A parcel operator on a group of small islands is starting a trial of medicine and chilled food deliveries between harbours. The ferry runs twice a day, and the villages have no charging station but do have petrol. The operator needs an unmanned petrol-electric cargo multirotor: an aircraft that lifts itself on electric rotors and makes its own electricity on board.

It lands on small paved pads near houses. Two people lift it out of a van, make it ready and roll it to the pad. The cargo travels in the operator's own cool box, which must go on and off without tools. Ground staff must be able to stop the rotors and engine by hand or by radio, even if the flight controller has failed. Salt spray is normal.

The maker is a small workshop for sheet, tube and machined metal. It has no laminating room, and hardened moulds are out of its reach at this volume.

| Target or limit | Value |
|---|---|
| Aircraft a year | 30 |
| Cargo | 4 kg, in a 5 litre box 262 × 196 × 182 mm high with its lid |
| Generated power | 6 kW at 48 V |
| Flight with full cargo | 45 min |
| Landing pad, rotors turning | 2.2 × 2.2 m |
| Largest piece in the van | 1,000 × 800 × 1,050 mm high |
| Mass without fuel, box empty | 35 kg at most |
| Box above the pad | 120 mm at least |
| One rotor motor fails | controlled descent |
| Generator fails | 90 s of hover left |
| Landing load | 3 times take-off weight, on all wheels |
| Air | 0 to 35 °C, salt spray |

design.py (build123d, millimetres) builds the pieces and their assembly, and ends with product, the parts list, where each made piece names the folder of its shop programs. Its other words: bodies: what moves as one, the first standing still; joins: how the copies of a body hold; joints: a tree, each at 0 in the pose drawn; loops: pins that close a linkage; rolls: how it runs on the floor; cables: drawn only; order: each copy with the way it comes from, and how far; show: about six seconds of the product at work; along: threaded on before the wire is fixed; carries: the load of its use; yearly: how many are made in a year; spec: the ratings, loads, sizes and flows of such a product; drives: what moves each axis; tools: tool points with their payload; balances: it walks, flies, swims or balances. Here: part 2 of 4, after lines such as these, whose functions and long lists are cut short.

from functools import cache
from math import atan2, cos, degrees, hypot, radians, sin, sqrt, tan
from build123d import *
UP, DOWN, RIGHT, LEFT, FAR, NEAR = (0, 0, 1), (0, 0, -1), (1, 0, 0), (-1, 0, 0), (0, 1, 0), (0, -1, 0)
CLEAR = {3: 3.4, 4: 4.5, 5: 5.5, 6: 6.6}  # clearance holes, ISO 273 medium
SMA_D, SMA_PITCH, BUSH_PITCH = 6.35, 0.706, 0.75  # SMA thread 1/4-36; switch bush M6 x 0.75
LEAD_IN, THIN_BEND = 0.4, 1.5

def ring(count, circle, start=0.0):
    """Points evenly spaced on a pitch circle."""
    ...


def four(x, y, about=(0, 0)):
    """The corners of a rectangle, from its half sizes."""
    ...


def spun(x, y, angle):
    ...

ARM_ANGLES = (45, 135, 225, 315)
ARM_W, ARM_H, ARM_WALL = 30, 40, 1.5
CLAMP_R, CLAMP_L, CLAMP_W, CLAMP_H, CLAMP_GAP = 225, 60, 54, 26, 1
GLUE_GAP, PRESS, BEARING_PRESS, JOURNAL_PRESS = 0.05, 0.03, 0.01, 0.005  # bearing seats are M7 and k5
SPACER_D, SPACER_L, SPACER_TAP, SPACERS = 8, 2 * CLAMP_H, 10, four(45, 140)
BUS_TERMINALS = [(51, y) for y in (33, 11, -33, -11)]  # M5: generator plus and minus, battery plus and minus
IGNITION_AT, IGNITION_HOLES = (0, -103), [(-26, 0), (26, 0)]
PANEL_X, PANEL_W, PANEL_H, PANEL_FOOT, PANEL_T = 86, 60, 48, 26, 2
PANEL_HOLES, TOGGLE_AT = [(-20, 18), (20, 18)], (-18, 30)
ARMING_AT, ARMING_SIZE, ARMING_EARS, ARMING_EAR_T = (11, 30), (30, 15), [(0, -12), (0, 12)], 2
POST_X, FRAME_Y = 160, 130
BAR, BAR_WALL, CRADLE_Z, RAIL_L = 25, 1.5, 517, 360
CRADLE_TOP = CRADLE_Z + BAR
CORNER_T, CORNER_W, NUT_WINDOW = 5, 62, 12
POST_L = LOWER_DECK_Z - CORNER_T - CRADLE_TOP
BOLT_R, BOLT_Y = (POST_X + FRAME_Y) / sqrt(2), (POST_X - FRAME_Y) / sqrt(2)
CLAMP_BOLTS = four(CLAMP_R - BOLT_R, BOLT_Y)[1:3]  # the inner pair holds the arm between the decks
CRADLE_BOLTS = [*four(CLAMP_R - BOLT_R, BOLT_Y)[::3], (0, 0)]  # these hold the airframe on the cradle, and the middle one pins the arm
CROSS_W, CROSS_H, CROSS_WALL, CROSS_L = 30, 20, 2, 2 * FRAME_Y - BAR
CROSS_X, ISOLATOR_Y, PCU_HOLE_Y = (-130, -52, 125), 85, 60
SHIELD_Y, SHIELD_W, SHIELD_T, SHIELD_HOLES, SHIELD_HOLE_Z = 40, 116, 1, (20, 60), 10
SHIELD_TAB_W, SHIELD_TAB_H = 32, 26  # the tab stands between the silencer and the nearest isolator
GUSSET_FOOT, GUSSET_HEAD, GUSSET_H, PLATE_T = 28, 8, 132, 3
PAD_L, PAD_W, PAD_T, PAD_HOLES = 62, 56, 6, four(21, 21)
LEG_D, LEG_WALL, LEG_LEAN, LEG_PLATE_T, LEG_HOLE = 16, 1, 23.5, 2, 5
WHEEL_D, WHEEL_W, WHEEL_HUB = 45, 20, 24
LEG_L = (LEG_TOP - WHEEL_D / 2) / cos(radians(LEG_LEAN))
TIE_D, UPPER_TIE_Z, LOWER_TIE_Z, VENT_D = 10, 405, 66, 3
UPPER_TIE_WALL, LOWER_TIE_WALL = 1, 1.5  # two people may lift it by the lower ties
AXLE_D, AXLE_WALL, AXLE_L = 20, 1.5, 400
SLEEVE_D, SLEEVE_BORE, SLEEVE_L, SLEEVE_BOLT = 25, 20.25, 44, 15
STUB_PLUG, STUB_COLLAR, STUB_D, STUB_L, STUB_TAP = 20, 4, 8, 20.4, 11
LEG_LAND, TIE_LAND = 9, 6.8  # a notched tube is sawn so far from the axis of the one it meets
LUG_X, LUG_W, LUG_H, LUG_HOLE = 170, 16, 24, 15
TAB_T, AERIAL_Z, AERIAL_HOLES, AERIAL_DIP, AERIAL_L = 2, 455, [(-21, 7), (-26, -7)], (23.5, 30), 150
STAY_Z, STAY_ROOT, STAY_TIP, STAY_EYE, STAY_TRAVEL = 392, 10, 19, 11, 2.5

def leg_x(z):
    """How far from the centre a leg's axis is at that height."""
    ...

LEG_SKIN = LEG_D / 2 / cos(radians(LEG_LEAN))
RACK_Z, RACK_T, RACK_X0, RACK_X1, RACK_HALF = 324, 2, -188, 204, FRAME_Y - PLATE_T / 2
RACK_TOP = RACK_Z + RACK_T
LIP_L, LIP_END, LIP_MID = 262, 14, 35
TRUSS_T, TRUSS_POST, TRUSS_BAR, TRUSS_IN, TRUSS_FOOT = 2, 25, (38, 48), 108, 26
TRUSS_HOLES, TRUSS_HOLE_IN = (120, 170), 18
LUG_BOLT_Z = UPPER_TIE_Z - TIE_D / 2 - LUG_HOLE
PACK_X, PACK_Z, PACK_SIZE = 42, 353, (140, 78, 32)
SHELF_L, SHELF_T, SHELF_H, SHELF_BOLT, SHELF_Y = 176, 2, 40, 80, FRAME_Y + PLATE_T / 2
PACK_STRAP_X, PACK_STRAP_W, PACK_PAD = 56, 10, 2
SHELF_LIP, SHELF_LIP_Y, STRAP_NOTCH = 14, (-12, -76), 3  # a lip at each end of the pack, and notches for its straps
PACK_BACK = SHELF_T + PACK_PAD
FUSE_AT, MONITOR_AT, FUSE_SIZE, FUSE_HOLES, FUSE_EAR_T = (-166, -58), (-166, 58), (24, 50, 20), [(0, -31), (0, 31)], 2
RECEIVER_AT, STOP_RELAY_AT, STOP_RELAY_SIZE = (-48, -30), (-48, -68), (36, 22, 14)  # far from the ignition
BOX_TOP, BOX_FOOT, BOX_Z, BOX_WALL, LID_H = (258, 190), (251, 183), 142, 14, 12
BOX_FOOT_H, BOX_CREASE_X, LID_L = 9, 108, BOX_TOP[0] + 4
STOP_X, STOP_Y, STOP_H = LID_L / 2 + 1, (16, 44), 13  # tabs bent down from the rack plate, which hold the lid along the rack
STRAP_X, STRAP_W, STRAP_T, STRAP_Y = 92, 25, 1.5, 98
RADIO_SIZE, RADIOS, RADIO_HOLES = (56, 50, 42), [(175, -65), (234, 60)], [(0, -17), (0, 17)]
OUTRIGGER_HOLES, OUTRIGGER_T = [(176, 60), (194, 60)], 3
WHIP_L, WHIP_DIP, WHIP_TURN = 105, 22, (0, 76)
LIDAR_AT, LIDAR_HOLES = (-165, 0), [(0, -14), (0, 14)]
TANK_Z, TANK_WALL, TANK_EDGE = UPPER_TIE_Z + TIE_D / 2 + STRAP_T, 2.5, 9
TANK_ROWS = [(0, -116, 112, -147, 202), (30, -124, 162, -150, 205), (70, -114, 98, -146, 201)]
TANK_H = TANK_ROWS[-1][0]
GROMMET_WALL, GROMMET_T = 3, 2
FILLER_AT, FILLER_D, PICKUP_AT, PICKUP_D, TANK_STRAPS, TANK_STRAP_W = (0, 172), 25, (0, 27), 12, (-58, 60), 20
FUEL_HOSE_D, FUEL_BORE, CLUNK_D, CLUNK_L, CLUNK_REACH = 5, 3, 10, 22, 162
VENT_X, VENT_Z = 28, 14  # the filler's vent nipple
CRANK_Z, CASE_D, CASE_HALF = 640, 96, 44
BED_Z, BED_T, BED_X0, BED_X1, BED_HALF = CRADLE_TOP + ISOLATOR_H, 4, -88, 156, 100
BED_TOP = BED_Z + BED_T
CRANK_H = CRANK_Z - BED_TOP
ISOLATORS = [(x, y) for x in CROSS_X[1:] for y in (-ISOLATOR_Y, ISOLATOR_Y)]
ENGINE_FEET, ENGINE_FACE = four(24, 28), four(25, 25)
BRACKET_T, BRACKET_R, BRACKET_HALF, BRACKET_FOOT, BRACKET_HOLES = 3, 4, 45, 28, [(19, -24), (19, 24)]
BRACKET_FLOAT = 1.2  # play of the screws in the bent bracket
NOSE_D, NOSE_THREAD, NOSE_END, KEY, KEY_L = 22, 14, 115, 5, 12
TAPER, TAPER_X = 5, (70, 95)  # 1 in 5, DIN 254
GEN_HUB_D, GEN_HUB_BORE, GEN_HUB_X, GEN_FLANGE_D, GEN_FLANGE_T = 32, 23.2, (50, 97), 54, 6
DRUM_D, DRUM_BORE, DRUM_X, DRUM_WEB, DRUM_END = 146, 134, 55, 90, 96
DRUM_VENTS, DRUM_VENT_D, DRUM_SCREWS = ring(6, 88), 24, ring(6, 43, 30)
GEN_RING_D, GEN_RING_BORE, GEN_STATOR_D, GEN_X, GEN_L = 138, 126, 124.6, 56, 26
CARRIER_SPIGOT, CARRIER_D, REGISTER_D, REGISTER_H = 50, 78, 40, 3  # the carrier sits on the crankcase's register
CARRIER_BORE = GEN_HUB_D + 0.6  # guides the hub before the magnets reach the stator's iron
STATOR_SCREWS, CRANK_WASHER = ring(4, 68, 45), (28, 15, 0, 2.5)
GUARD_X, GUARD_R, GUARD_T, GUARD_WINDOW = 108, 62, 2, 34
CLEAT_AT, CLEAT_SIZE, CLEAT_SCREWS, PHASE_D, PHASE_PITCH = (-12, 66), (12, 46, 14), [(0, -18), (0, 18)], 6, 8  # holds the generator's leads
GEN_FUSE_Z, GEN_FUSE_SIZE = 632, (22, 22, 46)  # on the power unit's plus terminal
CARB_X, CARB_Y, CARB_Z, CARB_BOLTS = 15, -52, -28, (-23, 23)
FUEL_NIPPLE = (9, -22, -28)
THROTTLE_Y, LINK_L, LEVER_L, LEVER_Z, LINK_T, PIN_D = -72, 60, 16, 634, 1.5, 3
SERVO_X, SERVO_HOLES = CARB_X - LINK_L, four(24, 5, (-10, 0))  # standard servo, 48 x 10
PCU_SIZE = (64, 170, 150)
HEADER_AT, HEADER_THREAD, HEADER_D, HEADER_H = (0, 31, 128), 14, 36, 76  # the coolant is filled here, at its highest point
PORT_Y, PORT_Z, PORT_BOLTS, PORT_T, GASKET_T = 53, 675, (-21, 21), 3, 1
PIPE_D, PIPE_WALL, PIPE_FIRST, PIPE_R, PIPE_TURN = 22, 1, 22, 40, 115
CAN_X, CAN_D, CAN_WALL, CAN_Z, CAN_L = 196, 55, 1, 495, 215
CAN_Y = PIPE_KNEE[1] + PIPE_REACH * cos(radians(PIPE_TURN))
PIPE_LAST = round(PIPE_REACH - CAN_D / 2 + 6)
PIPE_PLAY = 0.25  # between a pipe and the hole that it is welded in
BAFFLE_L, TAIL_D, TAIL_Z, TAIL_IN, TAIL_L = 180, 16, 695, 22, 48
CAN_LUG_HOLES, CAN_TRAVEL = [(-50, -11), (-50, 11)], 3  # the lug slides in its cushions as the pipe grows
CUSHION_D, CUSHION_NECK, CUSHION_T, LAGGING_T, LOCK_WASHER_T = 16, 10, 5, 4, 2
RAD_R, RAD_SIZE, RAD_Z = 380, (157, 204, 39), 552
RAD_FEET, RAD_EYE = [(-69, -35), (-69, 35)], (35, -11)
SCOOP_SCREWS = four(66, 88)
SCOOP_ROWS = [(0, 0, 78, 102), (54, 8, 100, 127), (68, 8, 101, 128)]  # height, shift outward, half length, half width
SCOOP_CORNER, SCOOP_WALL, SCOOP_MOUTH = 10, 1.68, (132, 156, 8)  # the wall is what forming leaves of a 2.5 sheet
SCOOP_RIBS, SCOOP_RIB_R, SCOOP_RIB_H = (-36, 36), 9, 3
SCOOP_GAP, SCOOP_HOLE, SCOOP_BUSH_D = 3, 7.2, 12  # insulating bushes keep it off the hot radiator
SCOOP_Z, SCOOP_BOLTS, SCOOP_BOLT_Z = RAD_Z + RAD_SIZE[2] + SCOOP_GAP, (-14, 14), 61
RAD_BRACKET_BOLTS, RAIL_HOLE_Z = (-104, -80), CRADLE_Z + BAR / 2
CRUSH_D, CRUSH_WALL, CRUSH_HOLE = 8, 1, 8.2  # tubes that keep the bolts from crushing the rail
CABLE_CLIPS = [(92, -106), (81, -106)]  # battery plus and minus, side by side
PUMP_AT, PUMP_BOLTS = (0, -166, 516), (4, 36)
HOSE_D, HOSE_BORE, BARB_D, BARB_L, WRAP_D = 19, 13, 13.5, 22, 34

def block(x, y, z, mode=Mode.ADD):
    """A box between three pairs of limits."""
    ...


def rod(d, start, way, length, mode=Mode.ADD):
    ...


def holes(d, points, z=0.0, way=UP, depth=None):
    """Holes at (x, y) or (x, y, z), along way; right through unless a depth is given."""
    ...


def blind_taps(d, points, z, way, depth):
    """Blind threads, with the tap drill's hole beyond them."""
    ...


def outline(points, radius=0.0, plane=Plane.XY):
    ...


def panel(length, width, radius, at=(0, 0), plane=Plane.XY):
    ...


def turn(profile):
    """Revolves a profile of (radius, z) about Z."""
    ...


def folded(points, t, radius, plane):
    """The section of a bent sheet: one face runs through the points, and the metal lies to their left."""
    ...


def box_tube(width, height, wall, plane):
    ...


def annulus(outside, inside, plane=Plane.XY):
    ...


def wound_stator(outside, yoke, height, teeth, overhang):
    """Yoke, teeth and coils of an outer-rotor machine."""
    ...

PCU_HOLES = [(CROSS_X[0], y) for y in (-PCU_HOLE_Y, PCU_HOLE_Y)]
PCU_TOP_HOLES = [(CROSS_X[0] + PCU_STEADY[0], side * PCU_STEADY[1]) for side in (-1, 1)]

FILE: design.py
@cache
def make_ignition_unit():
    with BuildPart() as unit:
        extrude(panel(68, 44, 4), 22)
        chamfer(unit.faces().sort_by(Axis.Z)[-1].edges(), 1.5)
        holes(3, IGNITION_HOLES, 0, UP, 7)
    return unit.part


@cache
def make_receiver():
    with BuildPart() as receiver:
        extrude(panel(47, 26, 2), 14)
        block((18, 24), (-11, 11), (3, 11), Mode.SUBTRACT)
    return receiver.part


@cache
def make_switch_panel():
    with BuildPart() as plate:
        extrude(folded([(0, PANEL_H), (0, 0), (PANEL_FOOT, 0)], PANEL_T, PANEL_T, Plane.YZ), PANEL_W / 2, both=True)
        fillet(plate.edges().filter_by(Axis.Y).group_by(Axis.Z)[-1], 4)
        holes(CLEAR[4], PANEL_HOLES)
        holes(6.4, [(TOGGLE_AT[0], 0, TOGGLE_AT[1])], way=FAR)
        extrude(panel(ARMING_SIZE[0] + 0.6, ARMING_SIZE[1] + 0.6, 1, ARMING_AT, Plane.XZ), -PANEL_T, mode=Mode.SUBTRACT)
        holes(CLEAR[3], [(ARMING_AT[0] + x, 0, ARMING_AT[1] + z) for x, z in ARMING_EARS], way=FAR)
    return plate.part


@cache
def make_arming_plug():
    """Panel socket with its loop key plugged in; the panel's face is z = 0."""
    with BuildPart() as plug:
        extrude(panel(*ARMING_SIZE, 1), -16)
        extrude(panel(ARMING_SIZE[0] + 4, 2 * ARMING_EARS[1][1] + 8, 4), ARMING_EAR_T)
        extrude(panel(*ARMING_SIZE, 2), 16)
        holes(CLEAR[3], ARMING_EARS)
        holes(6, [(0, 0, 11)], way=FAR)
    return plug.part


@cache
def make_toggle_switch():
    with BuildPart() as switch:
        block((-6.5, 6.5), (-4, 4), (-13, -PANEL_T))
        block((-5, 5), (-0.4, 0.4), (-18, -13))
        rod(6, (0, 0, -PANEL_T), UP, 8)
        rod(3, (0, 0, 5), UP, 11)
    return switch.part


@cache
def make_panel_nut(d):
    with BuildPart() as nut:
        extrude(outline(ring(6, 9.2)), 2, dir=UP)
        holes(d, [(0, 0)])
    return nut.part


# ---------------------------------------------------------------- cradle


@cache
def make_cradle_rail():
    with BuildPart() as rail:
        extrude(box_tube(BAR, BAR, BAR_WALL, Plane.YZ), RAIL_L / 2, both=True)
        holes(CRUSH_HOLE, [(x, 0, 0) for x in RAD_BRACKET_BOLTS + PUMP_BOLTS], way=FAR)
    return rail.part


@cache
def make_crush_tube(length=BAR):
    with BuildPart() as tube:
        extrude(annulus(CRUSH_D, CRUSH_D - 2 * CRUSH_WALL), length / 2, both=True)
    return tube.part


def make_saddle_spacer():
    return make_crush_tube(ARM_H)


@cache
def make_cable_clip():
    """Origin on the cable's axis; its pad, toward +y, sticks to the rail."""
    reach = FRAME_Y - BAR / 2 - abs(CABLE_CLIPS[0][1])
    with BuildPart() as clip:
        block((-5, 5), (reach - 2, reach), (-10, 10))
        block((-2, 2), (0, reach), (-5, 5))
        rod(10, (0, 0, -5), UP, 10)
        holes(7.2, [(0, 0)])
    return clip.part


CROSS_HOLES = [(CLEAR[6], y) for y in (-ISOLATOR_Y, ISOLATOR_Y)] + [(CLEAR[5], y) for y in (-PCU_HOLE_Y, PCU_HOLE_Y)]


@cache
def make_cross_member():
    with BuildPart() as channel:
        block((-CROSS_W / 2, CROSS_W / 2), (-CROSS_L / 2, CROSS_L / 2), (-CROSS_H, 0))
        block((CROSS_WALL - CROSS_W / 2, CROSS_W / 2 - CROSS_WALL), (-CROSS_L, CROSS_L), (-CROSS_H, -CROSS_WALL), Mode.SUBTRACT)
        for d, y in CROSS_HOLES:
            holes(d, [(0, y)])
        holes(CLEAR[4], [(CROSS_W / 2, y, -SHIELD_HOLE_Z) for y in SHIELD_HOLES], way=LEFT, depth=CROSS_WALL)
    return channel.part


@cache
def make_post():
    with BuildPart() as post:
        extrude(box_tube(BAR, BAR, BAR_WALL, Plane.XY), POST_L)
    return post.part


@cache
def make_gusset():
    with BuildPart() as gusset:
        extrude(outline([(0, 4), (4, 0), (GUSSET_FOOT, 0), (GUSSET_HEAD, GUSSET_H), (0, GUSSET_H)]), PLATE_T, dir=UP)
        holes(7, [(12, 38)])
    return gusset.part


CORNER_POST = (BOLT_R - CLAMP_R, BOLT_Y)


@cache
def make_corner_plate():
    with BuildPart() as plate:
        with BuildSketch() as plan:
            Rectangle(CLAMP_L, CORNER_W)
            with Locations(CORNER_POST):
                Rectangle(BAR + 8, BAR + 8, rotation=45)
            fillet(plan.vertices(), 3)
        extrude(amount=CORNER_T / 2, both=True)
        holes(CLEAR[5], CRADLE_BOLTS)
        holes(NUT_WINDOW, CLAMP_BOLTS)
    return plate.part


@cache
def make_leg_pad():
    with BuildPart() as pad:
        extrude(panel(PAD_L, PAD_W, 6), PAD_T)
        holes(4, PAD_HOLES)
        holes(14, [(0, 0)])
    return pad.part


@cache
def make_heat_shield():
    with BuildPart() as shield:
        extrude(folded([(0, 8), (0, -44), (38, -82)], SHIELD_T, SHIELD_T, Plane.XZ), SHIELD_W / 2, both=True)
        block((0, SHIELD_T), (SHIELD_W / 2 - SHIELD_TAB_W, SHIELD_W / 2), (0, SHIELD_TAB_H))
        holes(CLEAR[4], [(0, y - SHIELD_Y, 0) for y in SHIELD_HOLES], way=RIGHT, depth=SHIELD_T)
    return shield.part


# ---------------------------------------------------------------- landing gear


@cache
def make_leg_plate():
    with BuildPart() as plate:
        extrude(panel(PAD_L, PAD_W, 6), LEG_PLATE_T)
        holes(LEG_HOLE, PAD_HOLES)
        holes(6, [(0, 0)])
    return plate.part


@cache
def make_leg():
    with BuildPart() as leg:
        extrude(annulus(LEG_D, LEG_D - 2 * LEG_WALL, Plane.XY.offset(LEG_D)), LEG_LAND - LEG_L - LEG_D)
        split(bisect_by=Plane.XY.rotated((0, LEG_LEAN, 0)), keep=Keep.BOTTOM)
        holes(SLEEVE_D, [(0, 0, -LEG_L)], way=FAR)
    return leg.part


def leg_way(side):
    """Up along the leg on that side."""
    return (-side * sin(radians(LEG_LEAN)), 0, cos(radians(LEG_LEAN)))


def tie_end(z):
    return leg_x(z) - TIE_LAND / cos(radians(LEG_LEAN))


def leg_tie(z, wall):
    with BuildPart() as tie:
        extrude(annulus(TIE_D, TIE_D - 2 * wall, Plane.YZ), leg_x(z), both=True)
        for side in (1, -1):
            way = leg_way(side)
            split(bisect_by=Plane((side * tie_end(z), 0, 0), z_dir=(side * way[2], 0, abs(way[0]))), keep=Keep.BOTTOM)
            holes(LEG_D, [(side * leg_x(z), 0, 0)], way=way)
        holes(VENT_D, [(0, 0)], 0, DOWN, TIE_D)
    return tie.part


@cache
def make_upper_tie():
    return leg_tie(UPPER_TIE_Z, UPPER_TIE_WALL)


@cache
def make_lower_tie():
    return leg_tie(LOWER_TIE_Z, LOWER_TIE_WALL)


@cache
def make_axle_sleeve():
    with BuildPart() as sleeve:
        extrude(annulus(SLEEVE_D, SLEEVE_BORE), SLEEVE_L / 2, both=True)
        holes(CLEAR[4], [(0, 0, SLEEVE_BOLT)], way=RIGHT)
    return sleeve.part


@cache
def make_axle():
    with BuildPart() as axle:
        extrude(annulus(AXLE_D, AXLE_D - 2 * AXLE_WALL), AXLE_L / 2, both=True)
        holes(CLEAR[4], [(0, 0, side * (FRAME_Y + SLEEVE_BOLT)) for side in (1, -1)], way=RIGHT)
    return axle.part


def stub_profile():
    plug, journal, end = AXLE_D / 2 - AXLE_WALL - 0.15, (STUB_D - 0.2) / 2, STUB_COLLAR + STUB_L
    return [(0, -STUB_PLUG), (plug - 1, -STUB_PLUG), (plug, 1 - STUB_PLUG), (plug, 0), (AXLE_D / 2, 0), (AXLE_D / 2, STUB_COLLAR - 1), (AXLE_D / 2 - 1, STUB_COLLAR),
            (journal, STUB_COLLAR), (journal, end - LEAD_IN), (journal - LEAD_IN, end), (0, end)]


@cache
def make_stub_axle():
    with BuildPart() as stub:
        turn(stub_profile())
        blind_taps(4, [(0, 0)], STUB_COLLAR + STUB_L, DOWN, STUB_TAP)
    return stub.part


@cache
def make_wheel_hub():
    with BuildPart() as hub:
        extrude(annulus(WHEEL_HUB, STUB_D), WHEEL_W / 2, both=True)
    return hub.part


@cache
def make_tyre():
    with BuildPart() as tyre:
        extrude(annulus(WHEEL_D, WHEEL_HUB), WHEEL_W / 2, both=True)
        fillet(tyre.edges().filter_by(GeomType.CIRCLE).sort_by(SortBy.RADIUS)[-2:], 7)
    return tyre.part


@cache
def make_rack_lug():
    with BuildPart() as lug:
        block((-LUG_W / 2, LUG_W / 2), (-LUG_H, 0), (0, PLATE_T))
        fillet(lug.edges().filter_by(Axis.Z).group_by(Axis.Y)[0], 6)
        holes(CLEAR[5], [(0, -LUG_HOLE)])
    return lug.part


@cache
def make_aerial_tab():
    """Its slanted edge, through the origin, is welded along the leg."""
    slant = 16 * tan(radians(LEG_LEAN))
    with BuildPart() as tab:
        extrude(outline([(slant, 16), (-30, 16), (-38, -16), (-slant, -16)]), TAB_T, dir=UP)
        fillet(tab.edges().filter_by(Axis.Z).sort_by(Axis.X)[:2], 5)
        holes(CLEAR[6], AERIAL_HOLES)
    return tab.part


STAY_TAB_EYE = Vector(-STAY_ROOT, TAB_T / 2, 0) + Vector(-1, -1, 0).normalized() * STAY_EYE


@cache
def make_stay_tab():
    """Welded along the leg like the aerial tab; its tip points along the third arm."""
    tip = (-STAY_ROOT - STAY_TIP / sqrt(2), TAB_T / 2 - STAY_TIP / sqrt(2))
    with BuildPart() as tab:
        extrude(folded([(6, TAB_T / 2), (-STAY_ROOT, TAB_T / 2), tip], TAB_T, TAB_T, Plane.XY), 8, both=True)
        split(bisect_by=Plane.YZ.rotated((0, LEG_LEAN, 0)), keep=Keep.BOTTOM)
        with BuildSketch(Plane(STAY_TAB_EYE, x_dir=(-1, -1, sqrt(2)), z_dir=(1, -1, 0))):
            SlotCenterToCenter(STAY_TRAVEL, CLEAR[3])
        extrude(amount=TAB_T, mode=Mode.SUBTRACT)
    return tab.part


# ---------------------------------------------------------------- rack, cargo, fuel


RACK_BOLTS = [(side * x, y) for y in (TRUSS_HOLE_IN - RACK_HALF, RACK_HALF - TRUSS_HOLE_IN) for side in (-1, 1) for x in TRUSS_HOLES]
FUSE_BOLTS = [(a[0] + x, a[1] + y) for a in (FUSE_AT, MONITOR_AT) for x, y in FUSE_HOLES]
RACK_SMALL_HOLES = [(a[0] + x, a[1] + y) for a, points in ((RADIOS[0], RADIO_HOLES), (LIDAR_AT, LIDAR_HOLES)) for x, y in points]


@cache
def make_rack_side():
    """The near one; origin on the rack plate, in the plane of its outer face."""
    low, high, eye = *TRUSS_BAR, LUG_BOLT_Z - RACK_TOP
    out, post = LUG_X + TRUSS_POST / 2, LUG_X - TRUSS_POST / 2
    half = [(TRUSS_IN, -1), (out, -1), (out, high), (LUG_X + LUG_W / 2, eye - 4), (LUG_X + LUG_W / 2, eye + 8), (LUG_X - LUG_W / 2, eye + 8), (LUG_X - LUG_W / 2, eye - 4), (post, high)]
    with BuildSketch(Plane.XZ) as side:
        add(outline([*half, (0, high), (0, low), (post - 16, low), (TRUSS_IN, 12)]))
        add(outline([(TRUSS_IN + 15, 11), (post, 11), (post, low)], 2), mode=Mode.SUBTRACT)
        mirror(about=Plane.YZ)
    with BuildPart() as truss:
        extrude(folded([(0, eye + 8), (0, 0), (TRUSS_FOOT, 0)], TRUSS_T, TRUSS_T, Plane.YZ), out, both=True)
        extrude(side.sketch, TRUSS_FOOT, both=True, mode=Mode.INTERSECT)
        holes(CLEAR[5], [(x, 0, eye) for x in (-LUG_X, LUG_X)], way=FAR)
        holes(CLEAR[4], [(x, TRUSS_HOLE_IN) for x, y in RACK_BOLTS if y < 0])
    return truss.part


@cache
def make_rack_plate():
    edge = RACK_HALF + 6
    with BuildSketch(Plane.XZ) as lip:
        with BuildLine():
            Polyline((-LIP_L / 2, RACK_T - LIP_END), (-LIP_L / 2, RACK_T), (LIP_L / 2, RACK_T), (LIP_L / 2, RACK_T - LIP_END))
            ThreePointArc((LIP_L / 2, RACK_T - LIP_END), (0, RACK_T - LIP_MID), (-LIP_L / 2, RACK_T - LIP_END))
        make_face()
        with Locations((0, -15)):
            SlotOverall(60, 10, mode=Mode.SUBTRACT)
    stop = extrude(folded([(STOP_X + 16, RACK_T), (STOP_X, RACK_T), (STOP_X, -STOP_H)], RACK_T, RACK_T, Plane.XZ), (STOP_Y[1] - STOP_Y[0]) / 2, both=True)
    with BuildPart() as plate:
        extrude(folded([(-edge, -LIP_MID), (-edge, 0), (edge, 0), (edge, -LIP_MID)], RACK_T, RACK_T, Plane.YZ), LIP_L / 2, both=True)
        extrude(lip.sketch, 2 * edge, both=True, mode=Mode.INTERSECT)
        extrude(panel(RACK_X1 - RACK_X0, 2 * RACK_HALF, 6, ((RACK_X0 + RACK_X1) / 2, 0)), RACK_T)
        with BuildSketch():
            with Locations(*four(STRAP_X, STRAP_Y + STRAP_T / 2)):
                SlotOverall(STRAP_W + 6, 5)
            with Locations(*[(x, y) for x in (-48, 0, 48) for y in (-52, 52) if x != RECEIVER_AT[0] or y > 0]):
                RectangleRounded(34, 88, 8)
            with Locations(*four(130, 44)):
                RectangleRounded(32, 70, 5)
        extrude(amount=RACK_T, mode=Mode.SUBTRACT)
        add([Rot(0, 0, a) * Pos(0, y, 0) * stop for a in (0, 180) for y in (-sum(STOP_Y) / 2, sum(STOP_Y) / 2)])
        holes(CLEAR[4], RACK_BOLTS + FUSE_BOLTS + OUTRIGGER_HOLES)
        holes(CLEAR[3], RACK_SMALL_HOLES)
    return plate.part


@cache
def make_battery_shelf():
    """The near one; origin under the pack, in the plane of its back."""
    front, end, flat = -PACK_SIZE[1] - PACK_BACK, PACK_SIZE[0] / 2 + PACK_PAD + SHELF_T, PACK_SIZE[0] / 2 - SHELF_T
    with BuildPart() as shelf:
        extrude(folded([(front - STRAP_NOTCH, -SHELF_T), (0, -SHELF_T), (0, SHELF_H + STRAP_NOTCH)], SHELF_T, SHELF_T, Plane.YZ), flat, both=True)
        extrude(panel(SHELF_L, 24, 4, (0, SHELF_H + STRAP_NOTCH - 12), Plane.XZ), SHELF_T)
        extrude(folded([(-end, SHELF_LIP), (-end, -SHELF_T), (end, -SHELF_T), (end, SHELF_LIP)], SHELF_T, SHELF_T, Plane.XZ.offset(-SHELF_LIP_Y[0])), SHELF_LIP_Y[0] - SHELF_LIP_Y[1], dir=NEAR)
        for x in (-PACK_STRAP_X, PACK_STRAP_X):
            across = (x - PACK_STRAP_W / 2 - 1, x + PACK_STRAP_W / 2 + 1)
            block(across, (front - STRAP_NOTCH, front), (-SHELF_T, 0), Mode.SUBTRACT)
            block(across, (-SHELF_T, 0), (SHELF_H, SHELF_H + STRAP_NOTCH), Mode.SUBTRACT)
        extrude(panel(90, 52, 6, (0, -43)), -SHELF_T, mode=Mode.SUBTRACT)
        extrude(panel(90, 20, 6, (0, SHELF_H / 2), Plane.XZ), SHELF_T, mode=Mode.SUBTRACT)
        holes(CLEAR[5], [(x, 0, LUG_BOLT_Z - PACK_Z) for x in (-SHELF_BOLT, SHELF_BOLT)], way=FAR)
    return shelf.part


@cache
def make_battery():
    with BuildPart() as pack:
        Box(*PACK_SIZE, align=(Align.CENTER, Align.MAX, Align.MIN))
        fillet(pack.edges().filter_by(Axis.X), 3)
    return pack.part


@cache
def make_battery_pad():
    """Under and behind the pack, and at its ends."""
    front, top = -PACK_SIZE[1] - PACK_BACK, PACK_PAD + PACK_SIZE[2]
    section = [(front, 0), (-PACK_BACK, 0), (-SHELF_T, PACK_PAD), (-SHELF_T, top), (-PACK_BACK, top), (-PACK_BACK, PACK_PAD), (front, PACK_PAD)]
    with BuildPart() as pad:
        extrude(outline(section, plane=Plane.YZ), PACK_SIZE[0] / 2, both=True)
        for side in (1, -1):
            flap = [(side * (PACK_SIZE[0] / 2 + x), z) for x, z in ((0, 0), (PACK_PAD, PACK_PAD), (PACK_PAD, SHELF_LIP), (0, SHELF_LIP))]
            extrude(outline(flap, plane=Plane.XZ.offset(-SHELF_LIP_Y[0])), SHELF_LIP_Y[0] - SHELF_LIP_Y[1], dir=NEAR)
    return pad.part


@cache
def make_fuse_holder():
    with BuildPart() as holder:
        extrude(panel(14, 2 * FUSE_HOLES[1][1] + 12, 5), FUSE_EAR_T)
        extrude(panel(*FUSE_SIZE[:2], 3), FUSE_SIZE[2])
        holes(CLEAR[4], FUSE_HOLES)
    return holder.part


def band(points, width):
    """Webbing round a convex outline in the YZ plane."""
    inside = outline(points)
    with BuildSketch(Plane.YZ) as loop:
        add(inside)
        offset(amount=STRAP_T)
        add(inside, mode=Mode.SUBTRACT)
    with BuildPart() as webbing:
        extrude(loop.sketch, width / 2, both=True)
    return webbing.part


@cache
def make_battery_strap():
    """Round the pack and its shelf."""
    front = -PACK_SIZE[1] - PACK_BACK
    return band([(front, -SHELF_T), (0, -SHELF_T), (0, SHELF_H), (-SHELF_T, SHELF_H), (front, PACK_PAD + PACK_SIZE[2])], PACK_STRAP_W)


BOX_H = RACK_Z - LID_H - BOX_Z


@cache
def make_cooler():
    with BuildPart() as cooler:
        loft([panel(*BOX_FOOT, 14), panel(*BOX_TOP, 14, plane=Plane.XY.offset(BOX_H))])
        fillet(cooler.faces().sort_by(Axis.Z)[0].edges(), 6)
        extrude(panel(*BOX_TOP, 14, plane=Plane.XY.offset(BOX_FOOT_H)) - panel(BOX_FOOT[0] - 2, BOX_FOOT[1] - 2, 13, plane=Plane.XY.offset(BOX_FOOT_H)), 2, mode=Mode.SUBTRACT)  # seam of its foot
        for x, y in four(BOX_CREASE_X, 1):
            rod(6, (x, y * (BOX_FOOT[1] / 2 + 1.5), BOX_FOOT_H + 1), (0, y * (BOX_TOP[1] - BOX_FOOT[1]) / 2, BOX_H), BOX_H, Mode.SUBTRACT)  # creases beside the corners
        extrude(panel(BOX_FOOT[0] - 2 * BOX_WALL, BOX_FOOT[1] - 2 * BOX_WALL, 8, plane=Plane.XY.offset(BOX_WALL)), BOX_H, mode=Mode.SUBTRACT)
    return cooler.part


@cache
def make_cooler_lid():
    with BuildPart() as lid:
        extrude(panel(LID_L, 2 * STRAP_Y, 16), LID_H)
        fillet(lid.faces().sort_by(Axis.Z)[-1].edges(), 3)
        extrude(panel(BOX_FOOT[0] - 2 * BOX_WALL - 0.6, BOX_FOOT[1] - 2 * BOX_WALL - 0.6, 8), -8)
    return lid.part


@cache
def make_cargo_strap():
    """Over the rack plate and under the cooler, with a side-release buckle and a loose tail."""
    top, foot = RACK_TOP - BOX_Z, BOX_FOOT[1] / 2 + 0.3
    face = -BOX_TOP[1] / 2
    with BuildPart() as strap:
        add(band([(-foot, 0), (foot, 0), (STRAP_Y, BOX_H), (STRAP_Y, top), (-STRAP_Y, top), (-STRAP_Y, BOX_H)], STRAP_W))
        extrude(outline([(-12, 10), (12, 10), (17, 22), (17, 44), (15, 52), (17, 60), (17, 76), (13, 84), (-13, 84), (-17, 76), (-17, 60), (-15, 52), (-17, 44), (-17, 22)], plane=Plane.XZ.offset(-face - 1)), 10, dir=NEAR)
        extrude(outline([(-STRAP_W / 2, 14), (STRAP_W / 2, 14), (8, -30), (7, -74), (-7, -74), (-8, -30)], plane=Plane.XZ.offset(6 - face)), STRAP_T, dir=NEAR)
    return strap.part


@cache
def make_radio():
    with BuildPart() as radio:
        extrude(panel(*RADIO_SIZE[:2], 4), -RADIO_SIZE[2])
        for x in range(-18, 19, 9):
            block((x - 1.5, x + 1.5), (-RADIO_SIZE[1], 2 - RADIO_SIZE[1] / 2), (-36, -6), Mode.SUBTRACT)
        rod(SMA_D, (12, 0, -RADIO_SIZE[2]), DOWN, 6)
        block((-RADIO_SIZE[0], 1 - RADIO_SIZE[0] / 2), (-10, 10), (-26, -16), Mode.SUBTRACT)  # sockets for supply and data
        holes(3, RADIO_HOLES, 0, DOWN, 8)
    return radio.part


@cache
def make_radio_whip():
    with BuildPart() as whip:
        rod(10, (0, 0, 0), DOWN, 12)
        with Locations((0, 0, -12)):
            Sphere(4.6)
        rod(7, (0, 0, -12), (sin(radians(WHIP_DIP)), 0, -cos(radians(WHIP_DIP))), WHIP_L)
        holes(SMA_D, [(0, 0)], 0, DOWN, 7.5)
    return whip.part


@cache
def make_outrigger():
    """Origin on the axis of the radio that it carries."""
    points = [(x - RADIOS[1][0], y - RADIOS[1][1]) for x, y in OUTRIGGER_HOLES]
    with BuildPart() as plate:
        extrude(outline([(points[0][0] - 9, -13), (-14, -25), (14, -25), (14, 25), (-14, 25), (points[0][0] - 9, 13)], 5), OUTRIGGER_T, dir=UP)
        holes(CLEAR[4], points)
        holes(CLEAR[3], RADIO_HOLES)
    return plate.part


@cache
def make_rangefinder():
    with BuildPart() as lidar:
        extrude(panel(20, 38, 4), -13)
        holes(10, [(0, -6), (0, 6)], -13, UP, 1.5)
        holes(3, LIDAR_HOLES, 0, DOWN, 8)
    return lidar.part


@cache
def make_receiver_aerial():
    """A right-angle whip on an SMA bulkhead stud."""
    with BuildPart() as aerial:
        block((-5, 5), (-5, 5), (0, 9))
        rod(SMA_D, (0, 0, 0), DOWN, 8)
        rod(6.5, (0, 0, 4.5), RIGHT, 60)
        rod(4, (0, 0, 4.5), RIGHT, AERIAL_L)
    return aerial.part


def tank_body(inset=0.0):
    with BuildPart() as body:
        loft([outline([(x0, y0), (x1, y0), (x1, y1), (x0, y1)], plane=Plane.XY.offset(z)) for z, x0, x1, y0, y1 in TANK_ROWS], ruled=True)
        if inset:
            offset(amount=-inset, kind=Kind.INTERSECTION)
        fillet([e for e in body.edges() if e.bounding_box().size.Z > 1 or not 5 < e.center().Z < TANK_H - 5 or e.center().X > TANK_ROWS[0][2]], TANK_EDGE - inset)
    return body.part


TANK_OPENINGS = [(d + 2 * GROMMET_WALL, point) for d, point in ((FILLER_D, FILLER_AT), (PICKUP_D, PICKUP_AT))]


@cache
def make_fuel_tank():
    with BuildPart() as tank:
        add(tank_body())
        add(tank_body(TANK_WALL), mode=Mode.SUBTRACT)
        for d, point in TANK_OPENINGS:
            holes(d, [point], TANK_H, DOWN, 10)
    return tank.part


@cache
def make_grommet(d, wall=TANK_WALL):
    """Origin on the wall's top; drawn a little into the hole and the fitting that squeeze it"""
    bore, hole = d / 2 - 0.3, d / 2 + GROMMET_WALL + 0.3
    with BuildPart() as grommet:
        turn([(bore, GROMMET_T), (hole + 3, GROMMET_T), (hole + 3, 0), (hole, 0), (hole, -wall), (hole + 0.7, -wall), (hole - 1, -wall - 3), (bore, -wall - 3)])
    return grommet.part


@cache
def make_tank_strap():
    """Round the tank, with a turn round each upper tie; the tank lies on it."""
    near, far = [[(row[k], row[0]) for row in TANK_ROWS] for k in (3, 4)]
    with BuildPart() as strap:
        add(band([*far, *near[::-1]], TANK_STRAP_W))
        for y in (-FRAME_Y, FRAME_Y):
            extrude(annulus(TIE_D + 2 * STRAP_T - 0.2, TIE_D, Plane((0, y, UPPER_TIE_Z - TANK_Z), z_dir=RIGHT)), TANK_STRAP_W / 2, both=True)
    return strap.part


@cache
def make_fuel_filler():
    """The fuelling hose couples to it without a spill, and its vent valve leads air and overflow into a hose"""
    with BuildPart() as filler:
        turn([(9.5, -8), (FILLER_D / 2, -8), (FILLER_D / 2, 0), (17, 0), (17, 3), (14, 3), (14, 8), (19, 8), (19, 22), (17, 24), (0, 24), (0, 20), (9.5, 20)])
        rod(FUEL_HOSE_D, (15, 0, VENT_Z), RIGHT, VENT_X - 15)
        holes(FUEL_BORE, [(0, 0, VENT_Z)], way=RIGHT, depth=VENT_X)
    return filler.part


@cache
def make_fuel_pickup():
    barb = FUEL_BORE / 2 + 0.2
    with BuildPart() as pickup:
        turn([(1, -18), (barb, -18), (barb, -8), (PICKUP_D / 2, -8), (PICKUP_D / 2, 0), (11, 0), (11, 8), (FUEL_HOSE_D / 2, 8), (FUEL_HOSE_D / 2, 18), (1, 18)])
    return pickup.part


@cache
def make_fuel_clunk():
    """A weighted filter on a limp line, which slides with the fuel to whichever side of the tank is low; origin on the tank's top"""
    floor, neck = TANK_WALL + CLUNK_D / 2 - TANK_H, CLUNK_REACH - CLUNK_L
    with BuildLine() as run:
        FilletPolyline((0, 0, -7), (0, 0, floor), (0, neck, floor), radius=35)
    with BuildPart() as clunk:
        sweep(annulus(FUEL_HOSE_D, FUEL_BORE, Plane.XY.offset(-7)), run.wire())
        rod(CLUNK_D, (0, neck, floor), FAR, CLUNK_L)
        holes(FUEL_BORE, [(0, neck, floor)], way=FAR, depth=CLUNK_L)
    return clunk.part


# ---------------------------------------------------------------- engine and generator


BED_BRACKET_HOLES = [(-CASE_HALF - x, y) for x, y in BRACKET_HOLES] + [(GUARD_X + x, y) for x, y in BRACKET_HOLES]
BED_LUG_HOLES = [(CAN_X + x, CAN_Y + y) for x, y in CAN_LUG_HOLES]
BED_CLEAT_HOLES = [(CLEAT_AT[0] + x, CLEAT_AT[1] + y) for x, y in CLEAT_SCREWS]
BED_GROMMET = (CARB_X + FUEL_NIPPLE[0], CARB_Y + FUEL_NIPPLE[1])
SERVO_POSTS = [(SERVO_X + x, THROTTLE_Y + y) for x, y in SERVO_HOLES]
WATER_IN, WATER_OUT = (Vector(0, -38, 72), Vector(NEAR)), (Vector(*spun(0, -38, -30), 99), Vector(*spun(0, -1, -30), 0))


@cache
def make_engine_bed():
    openings = [(52, 66, 10, (76, 0)), (54, 40, 10, (80, -BED_HALF)), (76, 28, 10, (54, 72)), (26, 34, 8, (0, 0))]
    with BuildPart() as bed:
        extrude(panel(BED_X1 - BED_X0, 2 * BED_HALF, 12, ((BED_X0 + BED_X1) / 2, 0)), BED_T)
        for opening in openings:
            extrude(panel(*opening), BED_T, mode=Mode.SUBTRACT)
        holes(CLEAR[6], ISOLATORS + ENGINE_FEET)
        holes(CLEAR[5], BED_BRACKET_HOLES + BED_LUG_HOLES)
        holes(CLEAR[4], SERVO_POSTS + BED_CLEAT_HOLES)
        holes(FUEL_HOSE_D + 2 * GROMMET_WALL, [BED_GROMMET])
    return bed.part


def crank_bracket(reach, t, radius, window):
    """An angle that stands on the bed; its upright face is x = 0, and its foot points to +x."""
    with BuildSketch(Plane.YZ) as face:
        with Locations((0, CRANK_H)):
            Circle(reach)
        with Locations((0, CRANK_H / 2)):
            Rectangle(2 * reach, CRANK_H)
    with BuildPart() as bracket:
        extrude(folded([(0, 2 * CRANK_H), (0, 0), (BRACKET_FOOT, 0)], t, radius, Plane.XZ), 2 * reach, both=True)
        extrude(face.sketch, BRACKET_FOOT, mode=Mode.INTERSECT)
        fillet(bracket.edges().filter_by(Axis.Z).group_by(Axis.X)[-1], 5)
        holes(window, [(0, 0, CRANK_H)], way=RIGHT)
        holes(CLEAR[5], BRACKET_HOLES)
    return bracket.part


@cache
def make_engine_bracket():
    with BuildPart() as bracket:
        add(crank_bracket(BRACKET_HALF, BRACKET_T, BRACKET_R, 44))
        holes(6 + BRACKET_FLOAT, [(0, y, CRANK_H + z) for y, z in ENGINE_FACE], way=RIGHT)
    return bracket.part


@cache
def make_drum_guard():
    """Keeps leads and fingers from the drum's vents."""
    return crank_bracket(GUARD_R, GUARD_T, GUARD_T, GUARD_WINDOW)


@cache
def make_lead_cleat():
    with BuildPart() as cleat:
        extrude(panel(*CLEAT_SIZE[:2], 3), CLEAT_SIZE[2])
        holes(PHASE_D + 0.2, [(0, k * PHASE_PITCH, CLEAT_SIZE[2] / 2) for k in (-1, 0, 1)], way=RIGHT)
        holes(4, CLEAT_SCREWS, 0, UP, 9)
    return cleat.part

def barb(point, way):
    """A spigot for 13 mm hose."""
    rod(BARB_D, Vector(point) - Vector(way) * 6, way, BARB_L + 6)
    rod(HOSE_BORE - 3, Vector(point) - Vector(way) * 10, way, BARB_L + 10, Mode.SUBTRACT)


CARB_FACE = CARB_Y + GASKET_T
CARB_SCREWS = [(CARB_X + x, CARB_FACE, CARB_Z) for x in CARB_BOLTS]
PORT_FACE = PORT_Y - GASKET_T
PORT_SCREWS = [(0, PORT_FACE, PORT_Z - CRANK_Z + z) for z in PORT_BOLTS]
CASE_SCREWS = [(-CASE_HALF, y, z) for y, z in ENGINE_FACE]
STATOR_THREADS = [(CASE_HALF, y, z) for y, z in STATOR_SCREWS]


@cache
def make_engine():
    """Origin where crankshaft and cylinder cross."""
    with BuildPart() as engine:
        rod(CASE_D, (-CASE_HALF, 0, 0), RIGHT, 2 * CASE_HALF)
        fillet(engine.edges().filter_by(GeomType.CIRCLE), 5)
        rod(CASE_D + 8, (-4, 0, 0), RIGHT, 8)  # the crankcase's joint
        extrude(panel(70, 78, 8, plane=Plane.XY.offset(-CRANK_H)), 50)
        turn([(0, 30), (34, 30), (34, 54), (38, 58), (38, 108), (41, 108), (41, 118), (34, 124), (0, 124)])  # water jacket and head
        for x, y in ring(6, 62):
            rod(9, (x, y, 120), UP, 8)
        rod(16, (0, 0, 124), UP, 12)  # spark plug, M10 x 1
        rod(19, (0, 0, 136), UP, 26)
        for x, z in ((-22, 33), (33, 33), (-24, -8), (34, 2)):
            rod(17, (x, -54, z), FAR, 40)
            rod(8, (x, -54, z), FAR, 8, Mode.SUBTRACT)
        extrude(panel(58, 40, 8, (CARB_X, CARB_Z), Plane.XZ.offset(-CARB_FACE)), -30)  # reed block
        extrude(panel(34, 58, 8, (0, PORT_Z - CRANK_Z), Plane.XZ.offset(-PORT_FACE)), 30)  # exhaust port
        barb(*WATER_IN)
        barb(*WATER_OUT)
        extrude(annulus(70, 54, Plane.XY.offset(66)), 42, mode=Mode.SUBTRACT)  # coolant
        rod(20, HEADER_AT, DOWN, 20)
        holes(HEADER_THREAD, [HEADER_AT], way=DOWN, depth=16)
        holes(8, [HEADER_AT], way=DOWN, depth=24)
        rod(REGISTER_D - 0.03, (CASE_HALF, 0, 0), RIGHT, REGISTER_H)
        holes(NOSE_D + 0.1, [(19.9, 0, 0)], way=RIGHT, depth=CASE_HALF)
        holes(5, STATOR_THREADS, way=LEFT, depth=15)
        holes(20, [(0, PORT_FACE, PORT_Z - CRANK_Z)], way=NEAR, depth=14)
        holes(18, [(CARB_X, CARB_FACE, CARB_Z)], way=FAR, depth=14)
        holes(6, ENGINE_FEET, -CRANK_H, UP, 16)
        holes(6, CASE_SCREWS, way=RIGHT, depth=16)
        holes(5, CARB_SCREWS, way=FAR, depth=13)
        holes(5, PORT_SCREWS, way=NEAR, depth=13)
    return engine.part


@cache
def make_header_tank():
    """Origin on its sealing face."""
    r, stem = HEADER_D / 2, HEADER_THREAD / 2
    with BuildPart() as tank:
        turn([(4, -14), (stem, -14), (stem, 0), (10, 0), (10, 4), (r, 9), (r, HEADER_H + 4), (13, HEADER_H + 6), (13, HEADER_H + 14), (0, HEADER_H + 14), (0, HEADER_H + 3), (r - 1.5, HEADER_H + 3), (r - 1.5, 10), (4, 6)])
    return tank.part


def taper_r(x):
    return (NOSE_D - (x - TAPER_X[0]) / TAPER) / 2


KEY_X, KEY_SEAT = TAPER_X[1] - 2 - KEY_L / 2, 6


@cache
def make_crankshaft():
    (big, small), thread = TAPER_X, NOSE_THREAD / 2
    with BuildPart() as crank:
        turn([(0, 20), (NOSE_D / 2, 20), (NOSE_D / 2, big), (taper_r(small), small), (thread, small), (thread, NOSE_END - 1), (thread - 1, NOSE_END), (0, NOSE_END)])
        block((KEY_SEAT, NOSE_D), (-KEY / 2, KEY / 2), (KEY_X - KEY_L / 2, KEY_X + KEY_L / 2), Mode.SUBTRACT)
    return crank.part


@cache
def make_key():
    with BuildPart() as key:
        block((KEY_SEAT, KEY_SEAT + KEY), (-KEY / 2, KEY / 2), (-KEY_L / 2, KEY_L / 2))
    return key.part


KEYWAY_TOP = KEY_SEAT + KEY + 0.3  # DIN 6885


def hub_profile():
    (nose, end), bore, r, flange = GEN_HUB_X, GEN_HUB_BORE / 2, GEN_HUB_D / 2 - 0.01, DRUM_WEB - GEN_FLANGE_T
    return [(bore + LEAD_IN, nose), (r - 1, nose), (r, nose + 1), (r, flange), (GEN_FLANGE_D / 2, flange), (GEN_FLANGE_D / 2, DRUM_WEB), (r, DRUM_WEB), (r, end - LEAD_IN), (r - LEAD_IN, end),
            (taper_r(end), end), (bore, TAPER_X[0] - TAPER * (GEN_HUB_BORE - NOSE_D)), (bore, nose + LEAD_IN)]


@cache
def make_generator_hub():
    """Drawn onto the taper by 25 kN, it holds 130 N m by friction, twice the firing peak; the key only clocks it."""
    with BuildPart() as hub:
        turn(hub_profile())
        holes(5, DRUM_SCREWS)
        block((0, KEYWAY_TOP), (-KEY / 2, KEY / 2), GEN_HUB_X, Mode.SUBTRACT)
    return hub.part


def drum_profile():
    seat, rim, bore, shoulder = (GEN_RING_D + GLUE_GAP) / 2, DRUM_D / 2, GEN_HUB_D / 2, GEN_X + GEN_L
    return [(seat + LEAD_IN, DRUM_X), (rim - 1, DRUM_X), (rim, DRUM_X + 1), (rim, DRUM_END - 5), (rim - 3, DRUM_END - 2), (GEN_FLANGE_D / 2 + 2, DRUM_END), (bore, DRUM_END),
            (bore, DRUM_WEB + 0.6), (bore + 0.6, DRUM_WEB), (DRUM_BORE / 2, DRUM_WEB), (DRUM_BORE / 2, shoulder), (seat, shoulder), (seat, DRUM_X + LEAD_IN)]


@cache
def make_generator_drum():
    with BuildPart() as drum:
        turn(drum_profile())
        holes(DRUM_VENT_D, DRUM_VENTS)
        holes(CLEAR[5], DRUM_SCREWS)
    return drum.part


@cache
def make_generator_stator():
    with BuildPart() as stator:
        extrude(annulus(84, CARRIER_SPIGOT), GEN_L)
        add(wound_stator(GEN_STATOR_D, 86, GEN_L, 18, 4))
        holes(CLEAR[5], STATOR_SCREWS)
    return stator.part


def carrier_profile():
    spigot, seat, bore, floor, end = CARRIER_SPIGOT / 2 - 0.015, REGISTER_D / 2, CARRIER_BORE / 2, CASE_HALF + REGISTER_H + 0.5, GEN_X + GEN_L
    return [(seat + LEAD_IN, CASE_HALF), (CARRIER_D / 2 - LEAD_IN, CASE_HALF), (CARRIER_D / 2, CASE_HALF + LEAD_IN), (CARRIER_D / 2, GEN_X), (spigot, GEN_X), (spigot, end - 1), (spigot - 1, end),
            (bore + 1, end), (bore, end - 1), (bore, floor), (seat, floor), (seat, CASE_HALF + LEAD_IN)]


@cache
def make_stator_carrier():
    with BuildPart() as carrier:
        turn(carrier_profile())
        holes(CLEAR[5], STATOR_SCREWS)
    return carrier.part


SPINDLE_L = LEVER_Z - CRANK_Z - CARB_Z + 12


@cache
def make_carburettor():
    """Origin on its flange, in the middle of the throat."""
    with BuildPart() as carb:
        extrude(panel(58, 30, 10, plane=Plane.XZ), 6)
        extrude(panel(30, 36, 5, plane=Plane.XZ), 38)
        rod(28, (0, -38, 0), NEAR, 10)
        rod(12, (0, THROTTLE_Y - CARB_Y, 0), UP, LEVER_Z - CRANK_Z - CARB_Z - 0.1)
        rod(FUEL_HOSE_D, FUEL_NIPPLE, UP, 12)
        holes(18, [(0, 0, 0)], way=FAR)
        holes(CLEAR[5], [(x, 0, 0) for x in CARB_BOLTS], way=FAR)
        holes(5.06, [(0, THROTTLE_Y - CARB_Y)], -12.1, UP, 50)
    return carb.part


@cache
def make_carburettor_gasket():
    with BuildPart() as gasket:
        extrude(panel(58, 30, 10, plane=Plane.XZ), -GASKET_T)
        holes(18, [(0, 0, 0)], way=FAR)
        holes(CLEAR[5], [(x, 0, 0) for x in CARB_BOLTS], way=FAR)
    return gasket.part


CLIP_Z = 2.9 + LINK_T


@cache
def make_lever(d, length):
    """A spindle with a lever, whose pin has a groove for an E-clip; origin under the lever."""
    with BuildPart() as lever:
        rod(d, (0, 0, 0), DOWN, length)
        with BuildSketch():
            SlotCenterPoint((0, -LEVER_L / 2), (0, 0), 9)
        extrude(amount=2)
        rod(6, (0, -LEVER_L, 2), UP, 0.6)
        rod(PIN_D - 0.1, (0, -LEVER_L, 2), UP, CLIP_Z - 0.3)
        extrude(Pos(0, -LEVER_L, CLIP_Z) * annulus(4, 2.3), 0.65, mode=Mode.SUBTRACT)
    return lever.part


@cache
def make_throttle_link():
    with BuildPart() as link:
        with BuildSketch():
            SlotCenterToCenter(LINK_L, 9)
        extrude(amount=LINK_T)
        holes(PIN_D, [(-LINK_L / 2, 0), (LINK_L / 2, 0)])
    return link.part


SERVO_H = LEVER_Z - BED_TOP - SPACER_L


@cache
def make_servo():
    """Origin under its ears, on the output's axis."""
    with BuildPart() as servo:
        extrude(panel(39.5, 20, 2, (-10, 0), Plane.XY.offset(-26)), 26 + SERVO_H - 4)
        extrude(panel(56, 19, 2, (-10, 0)), 2.5)
        rod(13, (0, 0, 0), UP, SERVO_H - 0.1)
        holes(CLEAR[4], SERVO_HOLES)
        holes(6.06, [(0, 0)], SERVO_H, DOWN, 12.1)
    return servo.part


@cache
def make_air_filter():
    with BuildPart() as foam:
        turn([(14, 0), (17, 0), (17, 9), (23, 11), (23, 28), (18, 33), (0, 33), (0, 26), (14, 26)])
    return foam.part


PCU_PLUS = (PCU_SIZE[0] / 2, BUS_TERMINALS[0][1], GEN_FUSE_Z - CRADLE_TOP)


@cache
def make_power_unit():
    """Starter, rectifier and bus regulator in a finned case; origin under its middle."""
    long, wide, high = PCU_SIZE
    with BuildPart() as unit:
        extrude(panel(long, wide, 5), high)
        for y in range(-72, 73, 12):
            block((-long, 14 - long / 2), (y - 4, y + 4), (0, high), Mode.SUBTRACT)
        for z in (96, 112):
            block((-long, long), (-wide, 1 - wide / 2), (z, z + 2), Mode.SUBTRACT)
        holes(5, [(0, y) for _, y in PCU_HOLES], 0, UP, 12)
        holes(5, [(x - CROSS_X[0], y) for x, y in PCU_TOP_HOLES], high, DOWN, 12)
        holes(6, [PCU_PLUS], way=LEFT, depth=12)
        for across, heights in (((52, 80), (52, 64)), ((-24, 4), (140, 148))):
            block((long / 2 - 1, long), across, heights, Mode.SUBTRACT)  # sockets for the phases, and for sensors and autopilot
    return unit.part


@cache
def make_generator_fuse():
    """Origin on the terminal that it is screwed to"""
    thick, wide, high = GEN_FUSE_SIZE
    with BuildPart() as fuse:
        extrude(panel(wide, high, 3, (0, high / 2 - 10), Plane.YZ), thick)
        holes(CLEAR[6], [(0, 0, 0)], way=RIGHT)
        holes(12, [(thick, 0, 0)], way=LEFT, depth=thick / 2)
    return fuse.part


# ---------------------------------------------------------------- exhaust


@cache
def make_exhaust_flange():
    with BuildPart() as flange:
        extrude(panel(34, 58, 8), PORT_T)
        holes(PIPE_D + PIPE_PLAY, [(0, 0)])
        holes(CLEAR[5], [(0, y) for y in PORT_BOLTS])
    return flange.part


@cache
def make_exhaust_gasket():
    with BuildPart() as gasket:
        extrude(panel(34, 58, 8), -GASKET_T)
        holes(PIPE_D - 2 * PIPE_WALL, [(0, 0)])
        holes(CLEAR[5], [(0, y) for y in PORT_BOLTS])
    return gasket.part


PIPE_INSET = 0.5  # the pipe ends so far inside its flange


def header_run():
    with BuildLine() as path:
        first = Line((0, PIPE_INSET), (0, PIPE_FIRST))
        knee = JernArc(first @ 1, first % 1, PIPE_R, -PIPE_TURN)
        PolarLine(knee @ 1, PIPE_LAST, direction=knee % 1)
    return path.wire()


@cache
def make_exhaust_header():
    run = header_run()
    with BuildPart() as header:
        sweep(annulus(PIPE_D, PIPE_D - 2 * PIPE_WALL, Plane.XZ.offset(-PIPE_INSET)), run)
    return header.part


@cache
def make_exhaust_lagging():
    run = header_run().trim(0.05, 0.94)
    with BuildPart() as lagging:
        sweep(annulus(PIPE_D + 2 * LAGGING_T, PIPE_D + 0.04, Plane(run @ 0, z_dir=run % 0)), run)
    return lagging.part


PIPE_WAY = (sin(radians(PIPE_TURN)), cos(radians(PIPE_TURN)), 0)


@cache
def make_silencer_shell():
    with BuildPart() as shell:
        extrude(annulus(CAN_D, CAN_D - 2 * CAN_WALL), CAN_L)
        holes(PIPE_D + PIPE_PLAY, [(0, 0)], PORT_Z - CAN_Z, -Vector(PIPE_WAY), CAN_D)
        holes(TAIL_D + PIPE_PLAY, [(0, 0)], TAIL_Z - CAN_Z, RIGHT, CAN_D)
    return shell.part


@cache
def make_silencer_cap():
    with BuildPart() as cap:
        Cylinder(CAN_D / 2, CAN_WALL, align=(Align.CENTER, Align.CENTER, Align.MIN))
    return cap.part


@cache
def make_silencer_baffle():
    """Stitch welded through the shell along both long edges; the gas goes down one side and up the other"""
    with BuildPart() as baffle:
        block((-BAFFLE_L, 0), (CAN_WALL + 0.1 - CAN_D / 2, CAN_D / 2 - CAN_WALL - 0.1), (0, CAN_WALL))
        holes(6, [(x, y) for x in range(-166, -100, 16) for y in (-12, 0, 12)])
    return baffle.part


@cache
def make_tail_pipe():
    with BuildPart() as pipe:
        extrude(annulus(TAIL_D, TAIL_D - 2 * PIPE_WALL), TAIL_L)
    return pipe.part


@cache
def make_silencer_lug():
    """Origin on the silencer's axis."""
    with BuildPart() as lug:
        block((-60, -14), (-22, 22), (0, TAB_T))
        holes(CAN_D, [(0, 0)])
        with BuildSketch():
            with Locations(*CAN_LUG_HOLES):
                SlotCenterPoint((-10, 0), (CAN_TRAVEL, 0), CUSHION_NECK + 1)
        extrude(amount=TAB_T, mode=Mode.SUBTRACT)
        chamfer(lug.edges().filter_by(Axis.Z).group_by(Axis.X)[0], 1)
    return lug.part


@cache
def make_silencer_cushion():
    """Knitted wire round a steel sleeve, which the bolt clamps."""
    r, neck, top = CUSHION_D / 2, CUSHION_NECK / 2, 2 * CUSHION_T + TAB_T
    with BuildPart() as cushion:
        turn([(2.65, 0), (r, 0), (r, CUSHION_T), (neck, CUSHION_T), (neck, top - CUSHION_T), (r, top - CUSHION_T), (r, top), (2.65, top)])
    return cushion.part


# ---------------------------------------------------------------- cooling


RAD_PLACE = Rot(0, 0, ARM_ANGLES[2]) * Pos(RAD_R, 0, RAD_Z)
STAY_FOOT = Vector(-leg_x(STAY_Z) - LEG_SKIN, -FRAME_Y, STAY_Z) + STAY_TAB_EYE  # on the face of the tab that the stay lies on
STAY_FACE = spun(STAY_FOOT.X, STAY_FOOT.Y, -ARM_ANGLES[2])[1]
STAY_HEAD = (RAD_PLACE * Pos(RAD_EYE[0], STAY_FACE, RAD_EYE[1])).position
STAY_L = (STAY_HEAD - STAY_FOOT).length
RAD_IN, RAD_OUT = (Vector(-RAD_SIZE[0] / 2, 88, 20), Vector(LEFT)), (Vector(62, -90, 0), Vector(DOWN))
RAD_NECK = (Vector(RAD_SIZE[0] / 2 - 8, RAD_SIZE[1] / 2 - 8, 22), Vector(1, 1, 0).normalized())
PUMP_IN, PUMP_OUT = (Vector(-24, 0, 0), Vector(LEFT)), (Vector(-12, 0, 22), Vector(UP))


@cache
def make_radiator():
    long, wide, high = RAD_SIZE
    with BuildPart() as radiator:
        for side in (1, -1):
            block((-long / 2, long / 2), (side * (wide / 2 - 26), side * wide / 2), (0, high))
        fillet(radiator.edges().filter_by(Axis.X), 4)
        block((1 - long / 2, long / 2 - 1), (20 - wide / 2, wide / 2 - 20), (0, high - 3))
        for x in range(-56, 57, 8):
            block((x - 2.5, x + 2.5), (28 - wide / 2, wide / 2 - 28), (0, high), Mode.SUBTRACT)
        extrude(panel(14, 24, 5, (RAD_EYE[0], RAD_EYE[1] + 5), Plane.XZ.offset(-STAY_FACE)), -TAB_T)
        rod(28, RAD_NECK[0], RAD_NECK[1], 26)
        barb(*RAD_IN)
        barb(*RAD_OUT)
        for side in (1, -1):
            rod(18, (4 - long / 2, side * RAD_IN[0].Y, 17), RIGHT, long - 8, Mode.SUBTRACT)  # header tank
        for x in range(-52, 53, 8):
            block((x - 0.9, x + 0.9), (-RAD_IN[0].Y, RAD_IN[0].Y), (9, 25), Mode.SUBTRACT)  # flat tube
        rod(14, RAD_NECK[0] - RAD_NECK[1] * 6, RAD_NECK[1], 32, Mode.SUBTRACT)
        holes(CLEAR[3], [(RAD_EYE[0], STAY_FACE, RAD_EYE[1])], way=FAR, depth=TAB_T)
        holes(5, RAD_FEET, 0, UP, 10)
        holes(4, SCOOP_SCREWS, high, DOWN, 9)
    return radiator.part


@cache
def make_radiator_cap():
    with BuildPart() as cap:
        turn([(14, -8), (20, -8), (22, -6), (22, 2), (18, 5), (0, 5), (0, 0), (14, 0)])
        extrude(outline([(-35, 0), (0, -22), (35, 0), (0, 22)], 6, Plane.XY.offset(1)), 2, dir=UP)
    return cap.part


def scoop_body(inset=0.0, skirt=0.0):
    """The scoop as a solid, so much inside its outer skin, and carried on above its rim by skirt."""
    (z0, x0, a0, b0), (z1, x1, a1, b1), (z2, x2, a2, b2) = SCOOP_ROWS
    low, over = inset / (z1 - z0), skirt / (z2 - z1)
    flare = hypot(1, (b1 - b0) / (z1 - z0))
    rows = [(inset, x0 + (x1 - x0) * low, a0 + (a1 - a0) * low - inset * flare, b0 + (b1 - b0) * low - inset * flare), (z1, x1, a1 - inset, b1 - inset),
            (z2 + skirt, x2, a2 + (a2 - a1) * over - inset, b2 + (b2 - b1) * over - inset)]
    with BuildPart() as body:
        loft([panel(2 * a, 2 * b, SCOOP_CORNER - inset, (x, 0), Plane.XY.offset(z)) for z, x, a, b in rows], ruled=True)
        fillet(body.faces().sort_by(Axis.Z)[0].edges(), 5 - inset)
        slope = Vector(x1 + a1 - x0 - a0, 0, z1 - z0)
        out = Vector(slope.Z, 0, -slope.X).normalized()
        for y in SCOOP_RIBS:  # they run out toward the rim
            foot, head = (Vector(x0 + a0, y, z0) + slope * part + out * (proud - SCOOP_RIB_R) for part, proud in ((0.2, SCOOP_RIB_H), (0.9, -0.5)))
            with BuildSketch(Plane(foot, x_dir=head - foot, z_dir=FAR)) as rib:
                SlotCenterPoint(((head - foot).length / 2, 0), (0, 0), 2 * (SCOOP_RIB_R - inset))
                split(bisect_by=Plane.XZ)
            revolve(rib.sketch, Axis(foot, head - foot))
    return body.part


SCOOP_LEAN = (SCOOP_ROWS[2][2] - SCOOP_ROWS[1][2]) / (SCOOP_ROWS[2][0] - SCOOP_ROWS[1][0])
SCOOP_INWARD = Vector(1, 0, SCOOP_LEAN).normalized()  # square to the rim's inner wall, into the scoop


def scoop_back(z):
    """Where the outer face of the rim's inner wall is at that height."""
    return SCOOP_ROWS[1][1] - SCOOP_ROWS[1][2] - (z - SCOOP_ROWS[1][0]) * SCOOP_LEAN


SCOOP_HOLES = [Vector(scoop_back(SCOOP_BOLT_Z), y, SCOOP_BOLT_Z) for y in SCOOP_BOLTS]


@cache
def make_scoop():
    with BuildPart() as scoop:
        add(scoop_body())
        add(scoop_body(SCOOP_WALL, 1), mode=Mode.SUBTRACT)
        extrude(panel(*SCOOP_MOUTH), SCOOP_WALL, mode=Mode.SUBTRACT)
        holes(SCOOP_HOLE, SCOOP_SCREWS, 0, UP, SCOOP_WALL)
        for point in SCOOP_HOLES:
            rod(CLEAR[4], point - SCOOP_INWARD, SCOOP_INWARD, 5, Mode.SUBTRACT)
    return scoop.part
